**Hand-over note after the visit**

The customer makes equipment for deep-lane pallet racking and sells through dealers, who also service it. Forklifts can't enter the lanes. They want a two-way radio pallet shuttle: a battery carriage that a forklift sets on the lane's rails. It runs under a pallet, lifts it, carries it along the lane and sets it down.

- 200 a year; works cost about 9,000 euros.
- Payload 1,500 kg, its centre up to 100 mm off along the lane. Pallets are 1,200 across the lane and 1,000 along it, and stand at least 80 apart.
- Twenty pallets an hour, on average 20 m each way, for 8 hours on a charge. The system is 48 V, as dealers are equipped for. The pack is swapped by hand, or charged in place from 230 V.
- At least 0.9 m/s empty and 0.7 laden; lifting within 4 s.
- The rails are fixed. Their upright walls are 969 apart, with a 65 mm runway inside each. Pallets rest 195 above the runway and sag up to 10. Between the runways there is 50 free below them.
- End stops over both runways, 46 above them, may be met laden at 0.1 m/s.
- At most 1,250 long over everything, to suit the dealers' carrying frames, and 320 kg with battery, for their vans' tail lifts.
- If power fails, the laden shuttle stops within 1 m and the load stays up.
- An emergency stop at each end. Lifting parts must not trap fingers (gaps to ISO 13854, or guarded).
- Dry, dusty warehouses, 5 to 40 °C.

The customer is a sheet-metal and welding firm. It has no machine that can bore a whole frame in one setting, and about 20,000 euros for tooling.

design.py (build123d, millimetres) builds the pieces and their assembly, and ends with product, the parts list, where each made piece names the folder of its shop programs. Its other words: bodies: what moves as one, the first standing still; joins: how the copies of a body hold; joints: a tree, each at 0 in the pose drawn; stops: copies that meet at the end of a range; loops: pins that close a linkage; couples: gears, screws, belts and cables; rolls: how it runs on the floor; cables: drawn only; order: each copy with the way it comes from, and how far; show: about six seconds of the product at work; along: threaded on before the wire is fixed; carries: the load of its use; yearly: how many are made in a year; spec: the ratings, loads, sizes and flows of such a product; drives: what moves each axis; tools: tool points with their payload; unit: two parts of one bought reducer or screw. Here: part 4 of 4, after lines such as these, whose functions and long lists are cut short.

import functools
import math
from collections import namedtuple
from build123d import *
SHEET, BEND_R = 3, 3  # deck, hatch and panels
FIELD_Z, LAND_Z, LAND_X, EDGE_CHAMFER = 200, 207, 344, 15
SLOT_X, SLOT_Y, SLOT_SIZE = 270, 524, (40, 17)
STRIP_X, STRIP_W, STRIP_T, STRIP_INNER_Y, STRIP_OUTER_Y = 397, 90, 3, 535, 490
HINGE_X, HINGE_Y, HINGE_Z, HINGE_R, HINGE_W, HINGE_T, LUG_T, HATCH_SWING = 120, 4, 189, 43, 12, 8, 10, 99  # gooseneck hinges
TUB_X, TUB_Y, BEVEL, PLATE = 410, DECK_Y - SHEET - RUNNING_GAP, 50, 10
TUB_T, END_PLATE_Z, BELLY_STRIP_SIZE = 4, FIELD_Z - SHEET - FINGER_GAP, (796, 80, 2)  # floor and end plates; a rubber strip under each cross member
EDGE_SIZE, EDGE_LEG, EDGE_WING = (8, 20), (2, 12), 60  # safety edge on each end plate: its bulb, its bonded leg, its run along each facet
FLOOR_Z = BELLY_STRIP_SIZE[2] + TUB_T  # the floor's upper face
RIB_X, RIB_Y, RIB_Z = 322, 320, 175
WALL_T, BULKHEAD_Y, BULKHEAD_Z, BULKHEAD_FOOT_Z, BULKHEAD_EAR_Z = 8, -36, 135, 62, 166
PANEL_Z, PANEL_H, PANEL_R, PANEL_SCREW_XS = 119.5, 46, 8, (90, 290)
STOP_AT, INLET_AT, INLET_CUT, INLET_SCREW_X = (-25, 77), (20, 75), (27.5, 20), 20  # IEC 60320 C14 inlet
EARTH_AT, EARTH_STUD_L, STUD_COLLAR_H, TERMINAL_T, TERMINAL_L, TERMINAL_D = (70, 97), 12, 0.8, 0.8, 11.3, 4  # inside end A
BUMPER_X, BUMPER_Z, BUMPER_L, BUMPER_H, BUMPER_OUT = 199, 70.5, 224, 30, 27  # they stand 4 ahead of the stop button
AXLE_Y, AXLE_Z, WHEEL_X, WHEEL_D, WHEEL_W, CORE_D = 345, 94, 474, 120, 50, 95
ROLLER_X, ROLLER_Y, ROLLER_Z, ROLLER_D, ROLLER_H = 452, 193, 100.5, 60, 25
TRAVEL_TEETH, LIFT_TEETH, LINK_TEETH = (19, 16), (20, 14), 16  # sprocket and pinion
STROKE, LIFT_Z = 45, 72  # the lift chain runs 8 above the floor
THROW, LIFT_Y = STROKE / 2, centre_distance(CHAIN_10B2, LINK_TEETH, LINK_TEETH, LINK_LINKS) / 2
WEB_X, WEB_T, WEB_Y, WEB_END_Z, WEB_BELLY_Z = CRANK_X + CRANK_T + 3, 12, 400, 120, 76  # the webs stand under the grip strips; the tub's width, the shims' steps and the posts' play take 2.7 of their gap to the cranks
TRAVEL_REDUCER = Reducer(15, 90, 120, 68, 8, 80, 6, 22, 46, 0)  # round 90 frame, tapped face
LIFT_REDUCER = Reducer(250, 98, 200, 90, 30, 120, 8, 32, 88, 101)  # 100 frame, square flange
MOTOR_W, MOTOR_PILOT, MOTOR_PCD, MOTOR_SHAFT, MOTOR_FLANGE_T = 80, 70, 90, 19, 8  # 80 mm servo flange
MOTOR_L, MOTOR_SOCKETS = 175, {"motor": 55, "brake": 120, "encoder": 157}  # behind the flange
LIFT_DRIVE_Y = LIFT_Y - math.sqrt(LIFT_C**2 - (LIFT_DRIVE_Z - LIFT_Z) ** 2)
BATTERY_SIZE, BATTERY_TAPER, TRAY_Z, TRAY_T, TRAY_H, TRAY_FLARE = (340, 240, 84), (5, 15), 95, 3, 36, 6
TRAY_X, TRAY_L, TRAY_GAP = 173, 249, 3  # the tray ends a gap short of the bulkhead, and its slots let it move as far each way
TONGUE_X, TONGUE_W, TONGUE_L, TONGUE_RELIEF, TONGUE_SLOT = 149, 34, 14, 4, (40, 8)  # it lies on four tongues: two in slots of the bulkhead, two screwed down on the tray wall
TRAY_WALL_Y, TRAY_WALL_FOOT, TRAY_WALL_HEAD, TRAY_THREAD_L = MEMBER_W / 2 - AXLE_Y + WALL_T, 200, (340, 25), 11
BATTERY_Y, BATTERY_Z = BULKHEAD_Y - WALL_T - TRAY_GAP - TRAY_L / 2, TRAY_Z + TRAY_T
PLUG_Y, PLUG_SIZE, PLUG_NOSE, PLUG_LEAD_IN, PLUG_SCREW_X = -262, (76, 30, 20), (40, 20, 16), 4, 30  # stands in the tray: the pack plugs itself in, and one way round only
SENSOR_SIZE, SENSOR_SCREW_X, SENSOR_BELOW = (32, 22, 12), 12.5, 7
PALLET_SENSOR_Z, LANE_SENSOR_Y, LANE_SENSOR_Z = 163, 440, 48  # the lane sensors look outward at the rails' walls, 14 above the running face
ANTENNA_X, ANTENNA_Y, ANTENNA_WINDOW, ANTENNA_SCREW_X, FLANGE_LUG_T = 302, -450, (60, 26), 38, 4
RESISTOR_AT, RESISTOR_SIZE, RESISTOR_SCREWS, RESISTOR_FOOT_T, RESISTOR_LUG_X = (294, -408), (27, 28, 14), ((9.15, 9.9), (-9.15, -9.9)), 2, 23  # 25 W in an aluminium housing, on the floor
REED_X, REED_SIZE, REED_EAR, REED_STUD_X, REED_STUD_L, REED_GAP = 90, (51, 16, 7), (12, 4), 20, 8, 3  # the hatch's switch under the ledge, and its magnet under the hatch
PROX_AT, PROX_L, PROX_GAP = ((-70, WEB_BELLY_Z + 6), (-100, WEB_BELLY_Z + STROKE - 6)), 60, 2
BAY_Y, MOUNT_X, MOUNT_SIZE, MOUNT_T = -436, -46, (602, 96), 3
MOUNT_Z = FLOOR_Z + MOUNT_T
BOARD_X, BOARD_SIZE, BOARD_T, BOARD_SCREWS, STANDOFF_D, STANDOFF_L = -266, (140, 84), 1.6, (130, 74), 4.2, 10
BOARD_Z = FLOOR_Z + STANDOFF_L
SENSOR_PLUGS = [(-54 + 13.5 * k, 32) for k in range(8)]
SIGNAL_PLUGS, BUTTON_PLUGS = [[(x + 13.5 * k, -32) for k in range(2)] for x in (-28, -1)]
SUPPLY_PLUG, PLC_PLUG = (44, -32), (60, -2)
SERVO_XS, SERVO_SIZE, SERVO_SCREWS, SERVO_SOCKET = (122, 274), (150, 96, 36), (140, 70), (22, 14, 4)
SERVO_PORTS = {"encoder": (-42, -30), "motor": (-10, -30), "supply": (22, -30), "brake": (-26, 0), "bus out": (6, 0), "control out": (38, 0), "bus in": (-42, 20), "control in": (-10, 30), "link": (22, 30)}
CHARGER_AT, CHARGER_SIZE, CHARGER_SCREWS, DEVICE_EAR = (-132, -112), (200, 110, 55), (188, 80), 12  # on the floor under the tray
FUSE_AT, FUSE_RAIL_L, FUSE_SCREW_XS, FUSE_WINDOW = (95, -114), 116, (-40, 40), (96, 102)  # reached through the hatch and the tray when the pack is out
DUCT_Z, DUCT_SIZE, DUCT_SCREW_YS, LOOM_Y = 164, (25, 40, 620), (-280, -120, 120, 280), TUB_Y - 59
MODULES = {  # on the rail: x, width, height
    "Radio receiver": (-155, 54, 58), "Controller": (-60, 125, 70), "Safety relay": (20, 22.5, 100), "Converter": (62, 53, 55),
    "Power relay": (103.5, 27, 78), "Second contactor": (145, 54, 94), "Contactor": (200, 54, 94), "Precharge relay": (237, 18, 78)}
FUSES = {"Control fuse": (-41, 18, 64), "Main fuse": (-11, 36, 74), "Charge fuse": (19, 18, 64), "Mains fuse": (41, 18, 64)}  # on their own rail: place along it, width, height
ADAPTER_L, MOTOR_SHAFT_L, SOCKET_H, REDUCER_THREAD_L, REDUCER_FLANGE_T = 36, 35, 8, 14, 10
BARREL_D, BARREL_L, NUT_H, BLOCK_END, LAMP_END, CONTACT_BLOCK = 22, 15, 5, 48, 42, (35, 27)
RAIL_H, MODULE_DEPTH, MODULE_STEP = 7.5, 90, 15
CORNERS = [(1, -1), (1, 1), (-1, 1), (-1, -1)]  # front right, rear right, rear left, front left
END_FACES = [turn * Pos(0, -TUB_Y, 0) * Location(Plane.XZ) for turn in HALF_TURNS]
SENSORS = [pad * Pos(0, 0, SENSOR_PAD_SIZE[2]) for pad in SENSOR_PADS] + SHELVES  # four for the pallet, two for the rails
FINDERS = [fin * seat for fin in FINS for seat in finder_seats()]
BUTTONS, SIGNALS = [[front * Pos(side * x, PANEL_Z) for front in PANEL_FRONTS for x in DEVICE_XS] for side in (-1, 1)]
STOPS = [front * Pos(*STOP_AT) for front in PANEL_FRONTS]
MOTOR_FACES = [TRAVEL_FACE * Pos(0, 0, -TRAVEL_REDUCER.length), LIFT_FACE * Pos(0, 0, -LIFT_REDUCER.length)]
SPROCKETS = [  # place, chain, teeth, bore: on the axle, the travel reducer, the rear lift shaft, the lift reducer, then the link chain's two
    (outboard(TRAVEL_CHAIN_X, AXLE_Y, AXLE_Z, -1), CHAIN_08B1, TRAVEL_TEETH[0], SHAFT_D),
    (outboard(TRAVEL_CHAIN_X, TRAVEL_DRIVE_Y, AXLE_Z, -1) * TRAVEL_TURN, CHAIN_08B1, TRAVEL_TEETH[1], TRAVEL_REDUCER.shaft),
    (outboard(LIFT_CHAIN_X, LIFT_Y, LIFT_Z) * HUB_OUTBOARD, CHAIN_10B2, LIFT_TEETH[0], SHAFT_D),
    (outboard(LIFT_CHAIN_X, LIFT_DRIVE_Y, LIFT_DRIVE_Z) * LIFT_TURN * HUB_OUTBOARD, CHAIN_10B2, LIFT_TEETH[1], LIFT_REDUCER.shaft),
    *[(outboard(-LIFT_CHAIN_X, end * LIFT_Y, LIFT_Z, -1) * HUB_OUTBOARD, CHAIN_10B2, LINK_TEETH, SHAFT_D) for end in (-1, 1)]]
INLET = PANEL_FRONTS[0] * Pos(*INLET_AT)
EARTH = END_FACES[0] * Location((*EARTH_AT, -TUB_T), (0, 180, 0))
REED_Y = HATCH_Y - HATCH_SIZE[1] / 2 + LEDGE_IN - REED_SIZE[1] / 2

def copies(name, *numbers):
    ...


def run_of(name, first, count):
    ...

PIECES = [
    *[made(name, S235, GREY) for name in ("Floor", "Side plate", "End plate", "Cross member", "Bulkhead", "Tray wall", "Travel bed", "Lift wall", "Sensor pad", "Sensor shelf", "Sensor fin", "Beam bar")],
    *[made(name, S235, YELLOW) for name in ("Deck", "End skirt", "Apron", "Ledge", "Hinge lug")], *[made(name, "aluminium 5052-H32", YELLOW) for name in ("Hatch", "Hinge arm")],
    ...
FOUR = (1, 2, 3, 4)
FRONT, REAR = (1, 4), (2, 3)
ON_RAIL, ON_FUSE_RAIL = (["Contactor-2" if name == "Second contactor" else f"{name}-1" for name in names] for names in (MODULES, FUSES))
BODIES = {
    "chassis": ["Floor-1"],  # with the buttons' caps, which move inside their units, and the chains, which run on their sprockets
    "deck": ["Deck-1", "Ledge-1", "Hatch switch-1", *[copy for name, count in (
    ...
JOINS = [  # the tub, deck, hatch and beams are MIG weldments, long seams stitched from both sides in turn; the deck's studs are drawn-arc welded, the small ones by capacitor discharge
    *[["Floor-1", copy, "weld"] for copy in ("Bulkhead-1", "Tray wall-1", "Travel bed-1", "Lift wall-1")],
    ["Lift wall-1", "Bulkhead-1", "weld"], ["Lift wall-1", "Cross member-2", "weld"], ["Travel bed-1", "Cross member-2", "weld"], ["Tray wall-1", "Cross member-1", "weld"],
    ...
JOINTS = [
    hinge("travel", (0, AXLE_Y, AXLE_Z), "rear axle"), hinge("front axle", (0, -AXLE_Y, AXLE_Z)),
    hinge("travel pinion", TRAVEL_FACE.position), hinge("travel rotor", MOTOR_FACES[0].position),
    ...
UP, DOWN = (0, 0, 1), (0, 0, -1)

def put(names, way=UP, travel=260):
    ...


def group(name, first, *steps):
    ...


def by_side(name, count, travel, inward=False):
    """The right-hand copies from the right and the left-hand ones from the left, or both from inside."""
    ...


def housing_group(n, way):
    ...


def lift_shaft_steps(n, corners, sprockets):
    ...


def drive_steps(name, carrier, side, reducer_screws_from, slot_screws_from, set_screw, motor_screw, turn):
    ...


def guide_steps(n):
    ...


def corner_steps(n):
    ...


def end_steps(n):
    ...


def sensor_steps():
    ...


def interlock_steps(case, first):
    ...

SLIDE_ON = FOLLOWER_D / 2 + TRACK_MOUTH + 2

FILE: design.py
ORDER = [  # the rollers' treads, buffers and bumpers are moulded on, not put on; the axle's sprocket is held while the axle passes; each chain is closed by its connecting link
    {"put": ["Floor-1"]}, put(copies("Cross member", 1, 2)), put("Bulkhead-1"), put(copies("Rib", 1, 2)), put("Tray wall-1"), put(["Travel bed-1", "Lift wall-1"]),
    *by_side("Side plate", 1, 30), put("End plate-1", (0, -1, 0), 60), put("End plate-2", (0, 1, 0), 60),
    put([*run_of("Sensor pad", 1, 4), *copies("Sensor shelf", 1, 2), *copies("Sensor fin", 1, 2)]), put("Earth stud-1", (0, 1, 0), 15),
    put(copies("Belly strip", 1, 2), DOWN, 10), put(run_of("Deck pad", 1, 4), UP, 10), put(copies("Safety edge", 1, 2), UP, 20),
    *by_side("Roller bracket", 2, 20), *by_side("Roller bracket screw", 8, 25, inward=True), *by_side("Buffer block", 2, 20), *by_side("Block screw", 4, 30, inward=True),
    *[step for n in FOUR for step in (group(f"bumper {n}", f"Bumper insert-{n}", put(f"Bumper-{n}", (0, 1 if n > 2 else -1, 0), 10)), put(f"@bumper {n}", (0, 1 if n > 2 else -1, 0), 20),
                                      put(run_of("Bumper screw", 3 * n - 2, 3), (0, -1 if n > 2 else 1, 0), 30))],
    *sensor_steps(), *[put(f"Earth {name}-1", (0, 1, 0), 15) for name in ("terminal", "washer", "nut")],
    put(copies("Proximity switch", 1, 2), (1, 0, 0), 60), put(copies("Switch nut", 1, 2), (1, 0, 0), 16), put(copies("Servo drive", 1, 2)), put(run_of("Floor screw", 6, 8)),
    put("Axle-1", (-1, 0, 0), 2 * WHEEL_X), put("Axle sprocket-1"), group("driven axle", "Axle-2", put("Axle key-1", UP, 20)), put("@driven axle", (-1, 0, 0), 2 * WHEEL_X), put("Set screw-5", UP, 40),
    *[step for n, (sx, _) in enumerate(CORNERS, 1) for step in (housing_group(n, (-sx, 0, 0)), put(f"@housing {n}", (sx, 0, 0), 90), put(run_of("Housing screw", 4 * n - 3, 4), (sx, 0, 0), 25))],
    *lift_shaft_steps(1, FRONT, [("Link sprocket-1", "Sprocket key-3", "Set screw-9", -1)]),
    *lift_shaft_steps(2, REAR, [("Lift sprocket-1", "Sprocket key-1", "Set screw-7", 1), ("Link sprocket-2", "Sprocket key-2", "Set screw-10", -1)]),
    {"put": ["Link chain-1"], "in_place": "opened"}, put("Chain shoe-1"), put(copies("Shoe washer", 1, 2), (0, 1, 0), 10), put(copies("Shoe screw", 1, 2), (0, 1, 0), 35),
    *[step for n in (1, 2) for step in (group(f"beam {n}", f"Beam bar-{n}", put(f"Beam web-{n}", DOWN, 20)), {"put": [f"@beam {n}"], "path": [[0, SLIDE_ON, 0], [0, 0, 220]]})],
    *[step for n in FOUR for step in guide_steps(n)], *by_side("Guide screw", 8, 80, inward=True),
    *drive_steps("Travel", "Travel bracket-1", -1, (-1, 0, 0), UP, 6, 1, SPROCKETS[1][0]), *drive_steps("Lift", "Lift plate-1", 1, (-1, 0, 0), (-1, 0, 0), 8, 5, SPROCKETS[3][0]),
    put(copies("Duct", 1, 2)), put(run_of("Duct screw", 1, 4), (1, 0, 0), 45), put(run_of("Duct screw", 5, 4), (-1, 0, 0), 45), *end_steps(1), *end_steps(2),
    group("controls", "Mounting plate-1", put(run_of("Standoff", 1, 4), DOWN, 15), put("Interface board-1", UP, 20), put(run_of("Board screw", 1, 4), UP, 12)),
    put("@controls"), put(["Rail-1", "Fuse rail-1"]), put(["Antenna-1", "Charger-1", "Precharge resistor-1", *copies("Floor washer", 1, 2)]),
    put(run_of("Floor screw", 1, 5) + run_of("Floor screw", 14, 6) + copies("Rail screw", 1, 2) + copies("Resistor screw", 1, 2)), put(ON_RAIL + ON_FUSE_RAIL),
    *[step for n in FOUR for step in corner_steps(n)],
    group("tray", "Battery tray-1", put("Battery plug-1", DOWN, 25), put(copies("Plug screw", 1, 2), UP, 14)),
    {"put": ["@tray"], "path": [[0, TRAY_GAP - TONGUE_L - 1, 0], [0, 0, 220]]}, put(copies("Tray washer", 1, 2), UP, 10), put(copies("Tray screw", 1, 2), UP, 16), put("Battery-1"),
    group("lid", "Hatch-1", put(copies("Hinge arm", 1, 2) + copies("Hatch stud", 1, 2), DOWN, 20), put("Pull-1", UP, 25), *interlock_steps("Hatch magnet-1", 3)),
    group("cover", "Deck-1", put("End skirt-1", DOWN, 110), put("End skirt-2", DOWN, 110), put(["Ledge-1", *copies("Apron", 1, 2), *copies("Hinge lug", 1, 2), *run_of("Deck stud", 1, 8)], DOWN, 110),
          put(copies("Ledge stud", 1, 2), DOWN, 15), put(copies("Grip strip", 1, 2), UP, 10), *interlock_steps("Hatch switch-1", 1),
          {"put": ["@lid"], "turn": {"at": [0, HINGE_Y, HINGE_Z], "axis": [-1, 0, 0], "angle": 90}, "path": [[0, -70, 0], [0, 0, 100]]}, *by_side("Hinge pin", 1, 20)),
    put("@cover", UP, 140), put(run_of("Deck nut", 1, 8), DOWN, 20)]


def cable(d, finish, *corners):
    """A cable through corners, each rounded to a little over three diameters."""
    corners = [Vector(corner) for corner in corners]
    ways = [(b - a).normalized() for a, b in zip(corners, corners[1:])]
    through = [(corners[0], ways[0])]
    for corner, before, after in zip(corners[1:], ways, ways[1:]):
        reach = 3.2 * d * math.tan(math.radians(before.get_angle(after)) / 2)
        through += [(corner - before * reach, before), (corner + after * reach, after)]
    through.append((corners[-1], ways[-1]))
    return {"d": d, "finish": f"{finish} rubber", "through": [["chassis", [round(v, 1) for v in point], [round(v, 3) for v in way]] for point, way in through]}


def rise(point, z):
    """From a terminal that faces up, to a height."""
    return [point, (point[0], point[1], z)]


def drop(point, z):
    return rise(point, z)[::-1]


def terminal(name, along, side):
    x, _, height = MODULES[name]
    return x + along, BAY_Y + side * (MODULE_DEPTH / 2 - 11), MOUNT_Z + RAIL_H + height - MODULE_STEP


def module_end(name, along):
    """A terminal in the end that faces the front cross member."""
    return MODULES[name][0] + along, BAY_Y + MODULE_DEPTH / 2, OVER_MEMBER


def fuse_end(name, side, along=0):
    return FUSE_AT[0] + side * MODULE_DEPTH / 2, FUSE_AT[1] + FUSES[name][0] + along, UNDER_SHAFT


def forward(x, y):
    """From beside the fuses under the front lift shaft, and up over the cross member."""
    return [(x, y, UNDER_SHAFT), (x, -LIFT_Y - 35, UNDER_SHAFT), (x, 55 - AXLE_Y, OVER_MEMBER)]


def fuse_to_module(d, fuse, module, along, x=None):
    """Forward in line with the module's terminal, or at x and then across to it."""
    start, end = fuse_end(fuse, 1), module_end(module, along)
    across = [(x, -AXLE_Y, OVER_MEMBER), (end[0], -AXLE_Y, OVER_MEMBER)] if x else []
    return cable(d, "red", start, *forward(x or end[0], start[1]), *across, end)


def from_charger(d, finish, fuse):
    end = fuse_end(fuse, -1)
    return cable(d, finish, (CHARGER_AT[0] + CHARGER_SIZE[0] / 2 - DEVICE_EAR, *end[1:]), end)


def plug(place):
    return BOARD_X + place[0], BAY_Y + place[1], BOARD_Z + BOARD_T


def servo_port(n, name):
    x, y = SERVO_PORTS[name]
    return SERVO_XS[n] + x, y - BAY_Y, FLOOR_Z + SERVO_SIZE[2] - SERVO_SOCKET[2]


def motor_port(n, name):
    return tuple((MOTOR_FACES[n] * Pos(0, MOTOR_W / 2 + SOCKET_H, -MOTOR_SOCKETS[name])).position)


def behind(place, depth, up=0, y=LOOM_Y):
    """Out of the back of a panel device, as far as a loom."""
    x, start, z = (place * Pos(0, up, -depth)).position
    return [(x, start, z), (x, math.copysign(y, start), z)]


def from_panel(place, depth, z, up=4, y=LOOM_Y):
    start = behind(place, depth, up, y)
    return [*start, (*start[1][:2], z)]


def lane(k):
    """A cable's place in the signal duct, (x, z)."""
    return 9 - RIB_X + 5.5 * (k % 3), DUCT_Z - 13 + 8.5 * (k // 3)


def down_duct(k, lead, end, turn=None, y=None):
    """From the end of a lead across to the signal duct (or aslant, to meet it at y) and along it; at end A it fans out to the board, or turns off at y = turn."""
    x, z = lane(k)
    return [*lead, (x, y or lead[-1][1], z), *([(x, turn, z), (end[0], turn, z)] if turn else [(x, 10 - AXLE_Y, z)]), *drop(end, z)]

def sensor_lead(seat, length):
    """Straight out of a sensor's back."""
    return [tuple((seat * Pos(0, -SENSOR_BELOW - out, SENSOR_SIZE[2] / 2)).position) for out in (0, length)]


def sensor_to(seat, z, length=0):
    """Out of a sensor's back, and up or down to a height."""
    start, corner = sensor_lead(seat, length)
    return [start] * bool(length) + rise(corner, z)


def aside(start, end, y):
    """Two corners that lead a run along x over to y and back."""
    way = math.copysign(1, end[0] - start[0])
    return [(point[0] + side * way * abs(y - point[1]), y, start[2]) for point, side in ((start, 1), (end, -1)) if abs(y - point[1]) > 1]


def run(d, finish, lead, end, y=None):
    """From the end of a lead level to above a terminal, and down to it."""
    return cable(d, finish, *lead, *(aside(lead[-1], end, y) if y else []), *drop(end, lead[-1][2]))


def hop(d, finish, start, end, z, y=None):
    return run(d, finish, rise(start, z), end, y)


def along_floor(d, finish, start, end):
    """From the lift motor down to the floor, under the lift shaft and over the cross member to its drive."""
    top, low, high, y = start[2] + 3.3 * d, FLOOR_Z + d / 2, end[2] + 3.3 * d, LIFT_DRIVE_Y + MOTOR_W * 0.8
    return cable(d, finish, *rise(start, top), (start[0], y, top), (start[0], y, low), (end[0], LIFT_Y + 25, low), (end[0], LIFT_Y + 55, low), (end[0], AXLE_Y - 45, high), *drop(end, high))


def resistor_lug(side):
    return RESISTOR_AT[0] + side * RESISTOR_LUG_X, RESISTOR_AT[1], FLOOR_Z + RESISTOR_SIZE[2] / 2


def edge_lead(face):
    """From a safety edge's leg down inside the end plate, to the side of the stop button's contact block."""
    x, z, leg, depth = STOP_AT[0] - 45, END_PLATE_Z - EDGE_LEG[1] / 2, TUB_T + EDGE_LEG[0], 20
    return cable(4, "yellow", *[(face * Pos(corner)).position for corner in ((x, z, -leg), (x, z, -depth), (x, STOP_AT[1], -depth), (STOP_AT[0] - CONTACT_BLOCK[0] / 2, STOP_AT[1], -depth))])


def hatch_lead():
    """Along under the ledge, round a free loop that takes the deck's stroke, to a tie on the tray's front and on to the safety relay."""
    end, top, loop_x, tie = module_end("Safety relay", 0), FIELD_Z - 2 * SHEET - REED_EAR[1] / 2, 200, (REED_X, BATTERY_Y - TRAY_L / 2 - 2, TRAY_Z + TRAY_H - 5)
    r = (top - tie[2] + STROKE / 2) / 2
    loop = [(REED_X + REED_SIZE[0] / 2, top, [1, 0, 0]), (loop_x, top, [1, 0, 0]), (loop_x + r, top - r, [0, 0, -1]), (loop_x, top - 2 * r, [-1, 0, 0])]
    fixed = cable(3.5, "yellow", tie, (tie[0] - 20, *tie[1:]), *rise((end[0], TRAY_WALL_Y - 2 * WALL_T, tie[2]), end[2]), end)
    return {**fixed, "through": [["deck", [x, REED_Y, z], way] for x, z, way in loop] + fixed["through"]}


# Rails: 48 V from the battery, 47 A peak, through the 40 A main fuse and two 80 A contactors in series to both servo drives (6 mm2), which work one at a time.
# Precharge: relay and 22 ohm resistor bridge the second contactor. The first closes without current, the relay charges the drives' links with 2.5 A at most, and the controller
# closes the second when the drives report them within 1 V of the pack, after 0.5 s; if they don't within 1 s, it drops the relay.
# 230 V 2.2 A from the inlet, its live core through the 6 A mains fuse, to the charger (3 x 1.5 mm2); the inlet's earth pin goes to the tub's own stud, whose seat is left bare.
# 54.6 V 8 A from the charger through the 16 A charge fuse to the battery's charge pins (1.5 mm2); while it has mains, its contact bars the controller from driving.
# 24 V, 2.8 A of the converter's 4, to controller, radio, safety relay, interface board and the drives' logic, which keeps the encoders' counts through a stop. The converter hangs
# behind the 4 A control fuse and the power relay: either on button pulls the relay in, it holds itself, and either off button drops it, after which nothing draws on the pack.
# Travel motor (16 A, 47 A peak), its encoder and brake: servo drive 2. Lift motor (13 A), its encoder and brake: servo drive 1, which is limited to 19 A and so to the lift's peak
# torque, 520 N m and 14.2 kN at the reducer. Both drives take their orders from the controller by CAN, and each lets its own brake (24 V 0.45 A) fall on a fault.
# Lamps and buzzers: switched outputs of the interface board. Pallet, lane and lift sensors and the buttons' other contacts: its inputs, passed on to the controller.
# Range finders: the controller's analogue inputs. The tilted ones see a stored pallet until it is 0.8 m away, and the encoder counts the rest; the laden shuttle stops in 0.6 m.
# Stop circuit: the safety relay's two channels each pass both stop buttons, both safety edges and the hatch switch. A button or the lifted hatch opens them; a pressed edge shorts them.
# Its instant contacts take the lift drive's torque off, so that its brake stops the deck within 2 mm, and are wired to the travel drive's quick stop and to the controller.
# 1 s later one delayed contact cuts the first contactor and the supply of both brakes, the other the controller's outputs for the second contactor and the precharge relay.
# Each also opens one torque-off channel of the travel drive. The on button resets the relay through both contactors' mirror contacts, so a welded one bars the next start.
# Without power the travel brake holds 57 N m at the axle, and stops the laden shuttle in 0.5 to 0.8 m.
# The radio's antenna looks down through the floor. There is no fan: drives and charger are cooled by the floor.
# Each cable holds all the cores of its circuit, return included; outside the ducts they are laced into looms and tied to adhesive mounts
UNDER_SHAFT, OVER_MEMBER, CHARGE_LANE, MAINS_LANE, INHIBIT_LANE, CONTROL_LANE = 33, 54, 200, 256, -112, 158
UNDER_APRON, SENSOR_LOOM_Y = 140, LOOM_Y + 18
POWER_LANE, RELAY_Z, PLUG_Z, MAINS_Y = RIB_X - DUCT_SIZE[0] / 2, DUCT_Z + 13, TRAY_Z - PLUG_SIZE[2], -LOOM_Y - 16
FEED, TAP, TAPPED = fuse_end("Main fuse", -1, 7), fuse_end("Main fuse", -1, -7), fuse_end("Control fuse", -1, -3)
LIVE_PIN, EARTH_PIN, EARTH_BARREL = (tuple(place.position) for place in (INLET * Pos(7, 2, -21), INLET * Pos(0, -2, -21), EARTH * Pos(TERMINAL_L, 0, STUD_COLLAR_H + TERMINAL_D / 2)))
CABLES = [
    # 48 V
    cable(11, "red", (0, PLUG_Y, PLUG_Z), (0, PLUG_Y, UNDER_SHAFT), (0, *FEED[1:]), FEED), fuse_to_module(11, "Main fuse", "Contactor", -20),
    hop(11, "red", terminal("Contactor", 5, -1), terminal("Second contactor", -15, -1), 132),
    cable(11, "red", *rise(terminal("Second contactor", 5, 1), DUCT_Z), (POWER_LANE, 5 - AXLE_Y, DUCT_Z), (POWER_LANE, AXLE_Y - 15, DUCT_Z), *drop(servo_port(1, "supply"), DUCT_Z)),
    hop(9, "red", servo_port(1, "link"), servo_port(0, "link"), 85),
    cable(4, "red", TAP, (TAP[0] - 18, *TAP[1:]), (TAP[0] - 18, *TAPPED[1:]), TAPPED), fuse_to_module(4, "Control fuse", "Power relay", 8, CONTROL_LANE),
    hop(4, "red", terminal("Power relay", -8, 1), terminal("Converter", 6, 1), 100),
    run(4, "red", from_panel(BUTTONS[1], BLOCK_END, 168), terminal("Power relay", 0, -1)),
    cable(4, "red", *from_panel(BUTTONS[3], BLOCK_END, RELAY_Z), (POWER_LANE, AXLE_Y - 15, RELAY_Z), (POWER_LANE, 5 - AXLE_Y, RELAY_Z), *drop(terminal("Power relay", 4, 1), RELAY_Z)),
    # precharge
    hop(3, "red", terminal("Contactor", 18, -1), terminal("Precharge relay", 4, -1), 110), hop(3, "red", terminal("Precharge relay", 4, 1), resistor_lug(-1), 95),
    hop(3, "red", resistor_lug(1), terminal("Second contactor", 22, 1), 128, BAY_Y + 44),
    # mains, earth and charging
    cable(7, "black", fuse_end("Mains fuse", 1), *forward(MAINS_LANE, fuse_end("Mains fuse", 1)[1]), (MAINS_LANE, MAINS_Y, OVER_MEMBER), (MAINS_LANE - 100, MAINS_Y, LIVE_PIN[2]), (LIVE_PIN[0], MAINS_Y, LIVE_PIN[2]), LIVE_PIN),
    cable(3, "green", EARTH_PIN, (EARTH_PIN[0], EARTH_PIN[1] + 12, EARTH_PIN[2]), (EARTH_PIN[0], EARTH_PIN[1] + 12, EARTH_AT[1]), (EARTH_PIN[0] + 22, EARTH_PIN[1] + 12, EARTH_AT[1]), (EARTH_PIN[0] + 22, *EARTH_BARREL[1:]), EARTH_BARREL),
    from_charger(7, "black", "Mains fuse"), from_charger(6, "red", "Charge fuse"),
    cable(6, "red", fuse_end("Charge fuse", 1), (CHARGE_LANE, *fuse_end("Charge fuse", 1)[1:]), (CHARGE_LANE, PLUG_Y, UNDER_SHAFT), (CHARGE_LANE, PLUG_Y, PLUG_Z + 8), (PLUG_SIZE[0] / 2, PLUG_Y, PLUG_Z + 8)),
    cable(4, "grey", *forward(INHIBIT_LANE, CHARGER_AT[1] - CHARGER_SIZE[1] / 2), module_end("Controller", INHIBIT_LANE - MODULES["Controller"][0])),
    # motors, encoders, brakes, the stop circuit and CAN
    *[hop(d, finish, motor_port(0, name), servo_port(1, name), z, y) for name, d, finish, z, y in (("motor", 8, "orange", 186, None), ("encoder", 5, "grey", 166, -BAY_Y - 30), ("brake", 4, "black", 158, -BAY_Y - 16))],
    *[along_floor(d, finish, motor_port(1, name), servo_port(0, name)) for name, d, finish in (("motor", 8, "orange"), ("encoder", 5, "grey"), ("brake", 4, "black"))],
    hop(4, "yellow", servo_port(0, "control out"), servo_port(1, "control in"), 75), cable(4, "yellow", *down_duct(5, rise(servo_port(0, "control in"), lane(5)[1]), terminal("Safety relay", 0, -1), 20 - AXLE_Y, -BAY_Y)),
    hop(4, "violet", servo_port(0, "bus out"), servo_port(1, "bus in"), 65), cable(4, "violet", *down_duct(11, rise(servo_port(0, "bus in"), lane(11)[1]), terminal("Controller", 0, 1), -AXLE_Y)),
    # 24 V, radio and the controller's bus
    hop(4, "blue", terminal("Converter", 14, -1), plug(SUPPLY_PLUG), 132, BAY_Y - 18), hop(4, "blue", terminal("Converter", 0, -1), terminal("Controller", 30, -1), 122, BAY_Y - 18),
    hop(4, "blue", terminal("Converter", -8, 1), terminal("Safety relay", 8, 1), 118),
    hop(4, "grey", terminal("Radio receiver", 10, 1), terminal("Controller", -50, 1), 95), hop(8, "grey", plug(PLC_PLUG), terminal("Controller", -30, 1), 115),
    hop(4, "grey", terminal("Safety relay", -8, 1), terminal("Controller", 40, 1), 120),
    cable(3, "black", *rise((ANTENNA_X, ANTENNA_Y, FLOOR_Z + FLANGE_LUG_T), 25), (ANTENNA_X - 40, -LOOM_Y - 12, 25), (MODULES["Radio receiver"][0], -LOOM_Y - 12, 25),
          (MODULES["Radio receiver"][0], -LOOM_Y - 12, 80), *drop(terminal("Radio receiver", 0, -1), 80)),
    # the contactors' coils and mirror contacts, the precharge relay's coil, the safety edges and the hatch switch
    hop(4, "blue", terminal("Safety relay", -3, 1), terminal("Contactor", -10, 1), 138, BAY_Y + 18), hop(4, "blue", terminal("Safety relay", 3, 1), terminal("Second contactor", -15, 1), 128, BAY_Y + 18),
    hop(3, "blue", terminal("Controller", 42, -1), terminal("Second contactor", -24, -1), 140, BAY_Y - 10), hop(3, "blue", terminal("Controller", 21, -1), terminal("Precharge relay", -4, 1), 146, BAY_Y),
    *[edge_lead(face) for face in END_FACES], hatch_lead(),
    # panels
    run(4, "yellow", from_panel(STOPS[0], BLOCK_END, 140, 8), terminal("Safety relay", -5, -1)),
    cable(4, "yellow", *down_duct(8, [*rise(tuple((STOPS[1] * Pos(0, CONTACT_BLOCK[1] / 2, 4 - BLOCK_END)).position), PANEL_Z), (-STOP_AT[0], LOOM_Y - 14, lane(8)[1])], terminal("Safety relay", 5, -1), 14 - AXLE_Y)),
    *[cable(4, "grey", *behind(places[k], depth, -7, y), *behind(places[k + 1], depth, -7, y)[::-1]) for places, depth, y in ((BUTTONS, BLOCK_END, LOOM_Y), (SIGNALS, LAMP_END, LOOM_Y + 7)) for k in (0, 2)],
    run(4, "grey", from_panel(BUTTONS[0], BLOCK_END, 150), plug(BUTTON_PLUGS[1])), run(4, "grey", from_panel(SIGNALS[0], LAMP_END, 156, y=LOOM_Y + 7), plug(SIGNAL_PLUGS[1]), -LOOM_Y - 7),
    cable(4, "grey", *down_duct(7, from_panel(BUTTONS[2], BLOCK_END, lane(7)[1], y=LOOM_Y - 6), plug(BUTTON_PLUGS[0]))),
    cable(4, "grey", *down_duct(6, from_panel(SIGNALS[2], LAMP_END, lane(6)[1]), plug(SIGNAL_PLUGS[0]))),
    # sensors
    *[run(4, "black", sensor_lead(FINDERS[k], 10), terminal("Controller", along, -1)) for k, along in enumerate((59, 50))],
    *[cable(4, "black", *down_duct(9 + k, sensor_to(FINDERS[2 + k], lane(9)[1], 18), terminal("Controller", 8 * k - 16, 1), 6 * k - 12 - AXLE_Y)) for k in range(2)],
    cable(4, "black", *sensor_to(SENSORS[0], UNDER_APRON), (SLOT_X - 14, -SENSOR_LOOM_Y, UNDER_APRON), (SLOT_X - 100, -SENSOR_LOOM_Y, 162), (SLOT_X - 440, -SENSOR_LOOM_Y, 162), *drop(plug(SENSOR_PLUGS[7]), 162)),
    cable(4, "black", *sensor_to(SENSORS[3], UNDER_APRON), (-SLOT_X - 30, -LOOM_Y, UNDER_APRON), *drop(plug(SENSOR_PLUGS[1]), UNDER_APRON)),
    cable(4, "black", *down_duct(1, [*sensor_to(SENSORS[1], UNDER_APRON), (SLOT_X - 14, SENSOR_LOOM_Y, UNDER_APRON), (SLOT_X - 100, SENSOR_LOOM_Y, lane(1)[1])], plug(SENSOR_PLUGS[3]))),
    cable(4, "black", *down_duct(0, [*sensor_to(SENSORS[2], UNDER_APRON), (lane(0)[0], LOOM_Y - 20, UNDER_APRON)], plug(SENSOR_PLUGS[2]), y=LOOM_Y - 70)),
    run(4, "black", sensor_lead(SENSORS[4], 20), plug(SENSOR_PLUGS[0])),
    cable(4, "black", *down_duct(2, [*sensor_lead(SENSORS[5], 26), *rise((RIB_X + 20, LOOM_Y + 13.5, LANE_SENSOR_Z), lane(2)[1])], plug(SENSOR_PLUGS[4]))),
    *[cable(4, "black", *down_duct(3 + k, [(PROX_GAP + PROX_L - WEB_X, y, z), (32 - RIB_X, y, z), (32 - RIB_X, y, DUCT_Z), (lane(5)[0] - 2, y - 14, DUCT_Z)], plug(SENSOR_PLUGS[5 + k]), y=y - 34)) for k, (y, z) in enumerate(PROX_AT)]]

TRAVEL_STEP, LIFT_STEP = (sprocket / pinion for sprocket, pinion in (TRAVEL_TEETH, LIFT_TEETH))
TRAVEL_GEARING, LIFT_GEARING = TRAVEL_REDUCER.ratio * TRAVEL_STEP, LIFT_REDUCER.ratio * LIFT_STEP
MOTOR_SPEED, LIFT_TORQUE, PAYLOAD_KG = 3000 * 6, 455, 1500  # degrees a second, N m, kg
LOAD = round(PAYLOAD_KG * 9.81)

product = {
    "name": "Two-way radio pallet shuttle, 1500 kg",
    "yearly": 200,
    "pieces": {name: entry for entries in PIECES for name, entry in entries.items()},
    "bodies": BODIES,
    "joins": JOINS,
    "joints": JOINTS,
    "stops": [{"joint": "lift", "at": 0, "between": ["Beam web-1", "Deck pad-1"]}, {"joint": "lift", "at": STROKE, "between": ["Post cushion-1", "Guide block-1"]},
              {"joint": "hatch", "at": 0, "between": ["Hatch-1", "Ledge-1"]}, {"joint": "hatch", "at": HATCH_SWING, "between": ["Hinge arm-1", "Deck-1"]}],
    "loops": [{"type": "slot", "between": ["deck", "crank roller 2"], "at": [WEB_X + WEB_T / 2, LIFT_Y, LIFT_Z - THROW], "axis": [1, 0, 0], "along": [0, 1, 0]}],
    "couples": [
        {"follows": "travel pinion", "drive": "travel", "ratio": TRAVEL_STEP, "between": ["Travel pinion-1", "Axle sprocket-1"], "belt": "Travel chain-1"},
        {"follows": "travel rotor", "drive": "travel pinion", "ratio": TRAVEL_REDUCER.ratio, "between": ["Travel input-1", "Travel output-1"], "unit": True},
        {"follows": "front lift shaft", "drive": "lift crank", "ratio": 1, "between": ["Link sprocket-1", "Link sprocket-2"], "belt": "Link chain-1"},
        {"follows": "lift pinion", "drive": "lift crank", "ratio": LIFT_STEP, "between": ["Lift pinion-1", "Lift sprocket-1"], "belt": "Lift chain-1"},
        {"follows": "lift rotor", "drive": "lift pinion", "ratio": LIFT_REDUCER.ratio, "between": ["Lift input-1", "Lift output-1"], "unit": True}],
    "drives": [  # the travel's rating is its motor's after reducer and chain; the lift's is that of its reducer, 330 N m, after the chain; its motor alone would give 500
        {"joint": "travel", "by": ["Travel motor-1", "Travel rotor-1"], "rated": 30, "peak": 90, "speed": round(MOTOR_SPEED / TRAVEL_GEARING), "brake": True},
        {"joint": "lift crank", "by": ["Lift motor-1", "Lift rotor-1"], "rated": LIFT_TORQUE, "peak": 720, "speed": round(MOTOR_SPEED / LIFT_GEARING), "brake": True}],
    "tools": [{"on": "Deck-1", "at": [0, 0, LAND_Z + STRIP_T], "payload_kg": PAYLOAD_KG}],
    "carries": [{"on": ["Grip strip-1", "Grip strip-2"], "newtons": LOAD}],  # in use with the deck up on its cranks and the wheels on the rails
    "rolls": {"along": [0, 1, 0], "wheels": [["travel", "Wheel tread-2"], ["front axle", "Wheel tread-1"]], "driven_by": "travel"},  # not on the floor: on a rack's rails, the tub hanging between them
    "cables": CABLES,
    "order": ORDER,
    "show": [{"move": {"travel": -540}, "seconds": 1.3}, {"move": {"lift crank": 180}, "seconds": 1.5}, {"move": {"travel": 0}, "seconds": 1.3},
             {"move": {"lift crank": 0}, "seconds": 1.3}, {"move": {"hatch": HATCH_SWING}, "seconds": 0.8}, {"move": {"hatch": 0}, "seconds": 0.6}],
    "spec": {"size": [2 * ROLLER_X + ROLLER_D, 2 * (TUB_Y + BUMPER_OUT), LAND_Z + STRIP_T], "volts": 48, "watts": 600, "run_hours": 8,
             "work": [{"drive": "lift crank", "by": "motor", "out": "lift", "travel": STROKE, "newtons": LOAD, "rated": 1000 * LIFT_TORQUE}],
             "loads": [{"on": "Lift pinion-1", "newtons": 14200, "way": [0, 0.96, -0.28]}, {"on": "Travel pinion-1", "newtons": 2330, "way": [0, -1, 0]},  # the chains' pulls at the drives' peak torques
                       {"on": "Buffer-1", "newtons": 3000, "way": [0, 1, 0]}, {"on": "Roller tread-1", "newtons": 1000, "way": [-1, 0, 0]},  # meeting an end stop at creep speed, and a rail's wall
                       {"on": "Beam bar-1", "newtons": 2630, "way": [0, -1, 0]}],  # pallet and deck on one beam's posts, at that end stop
             "grams": 280000},
}
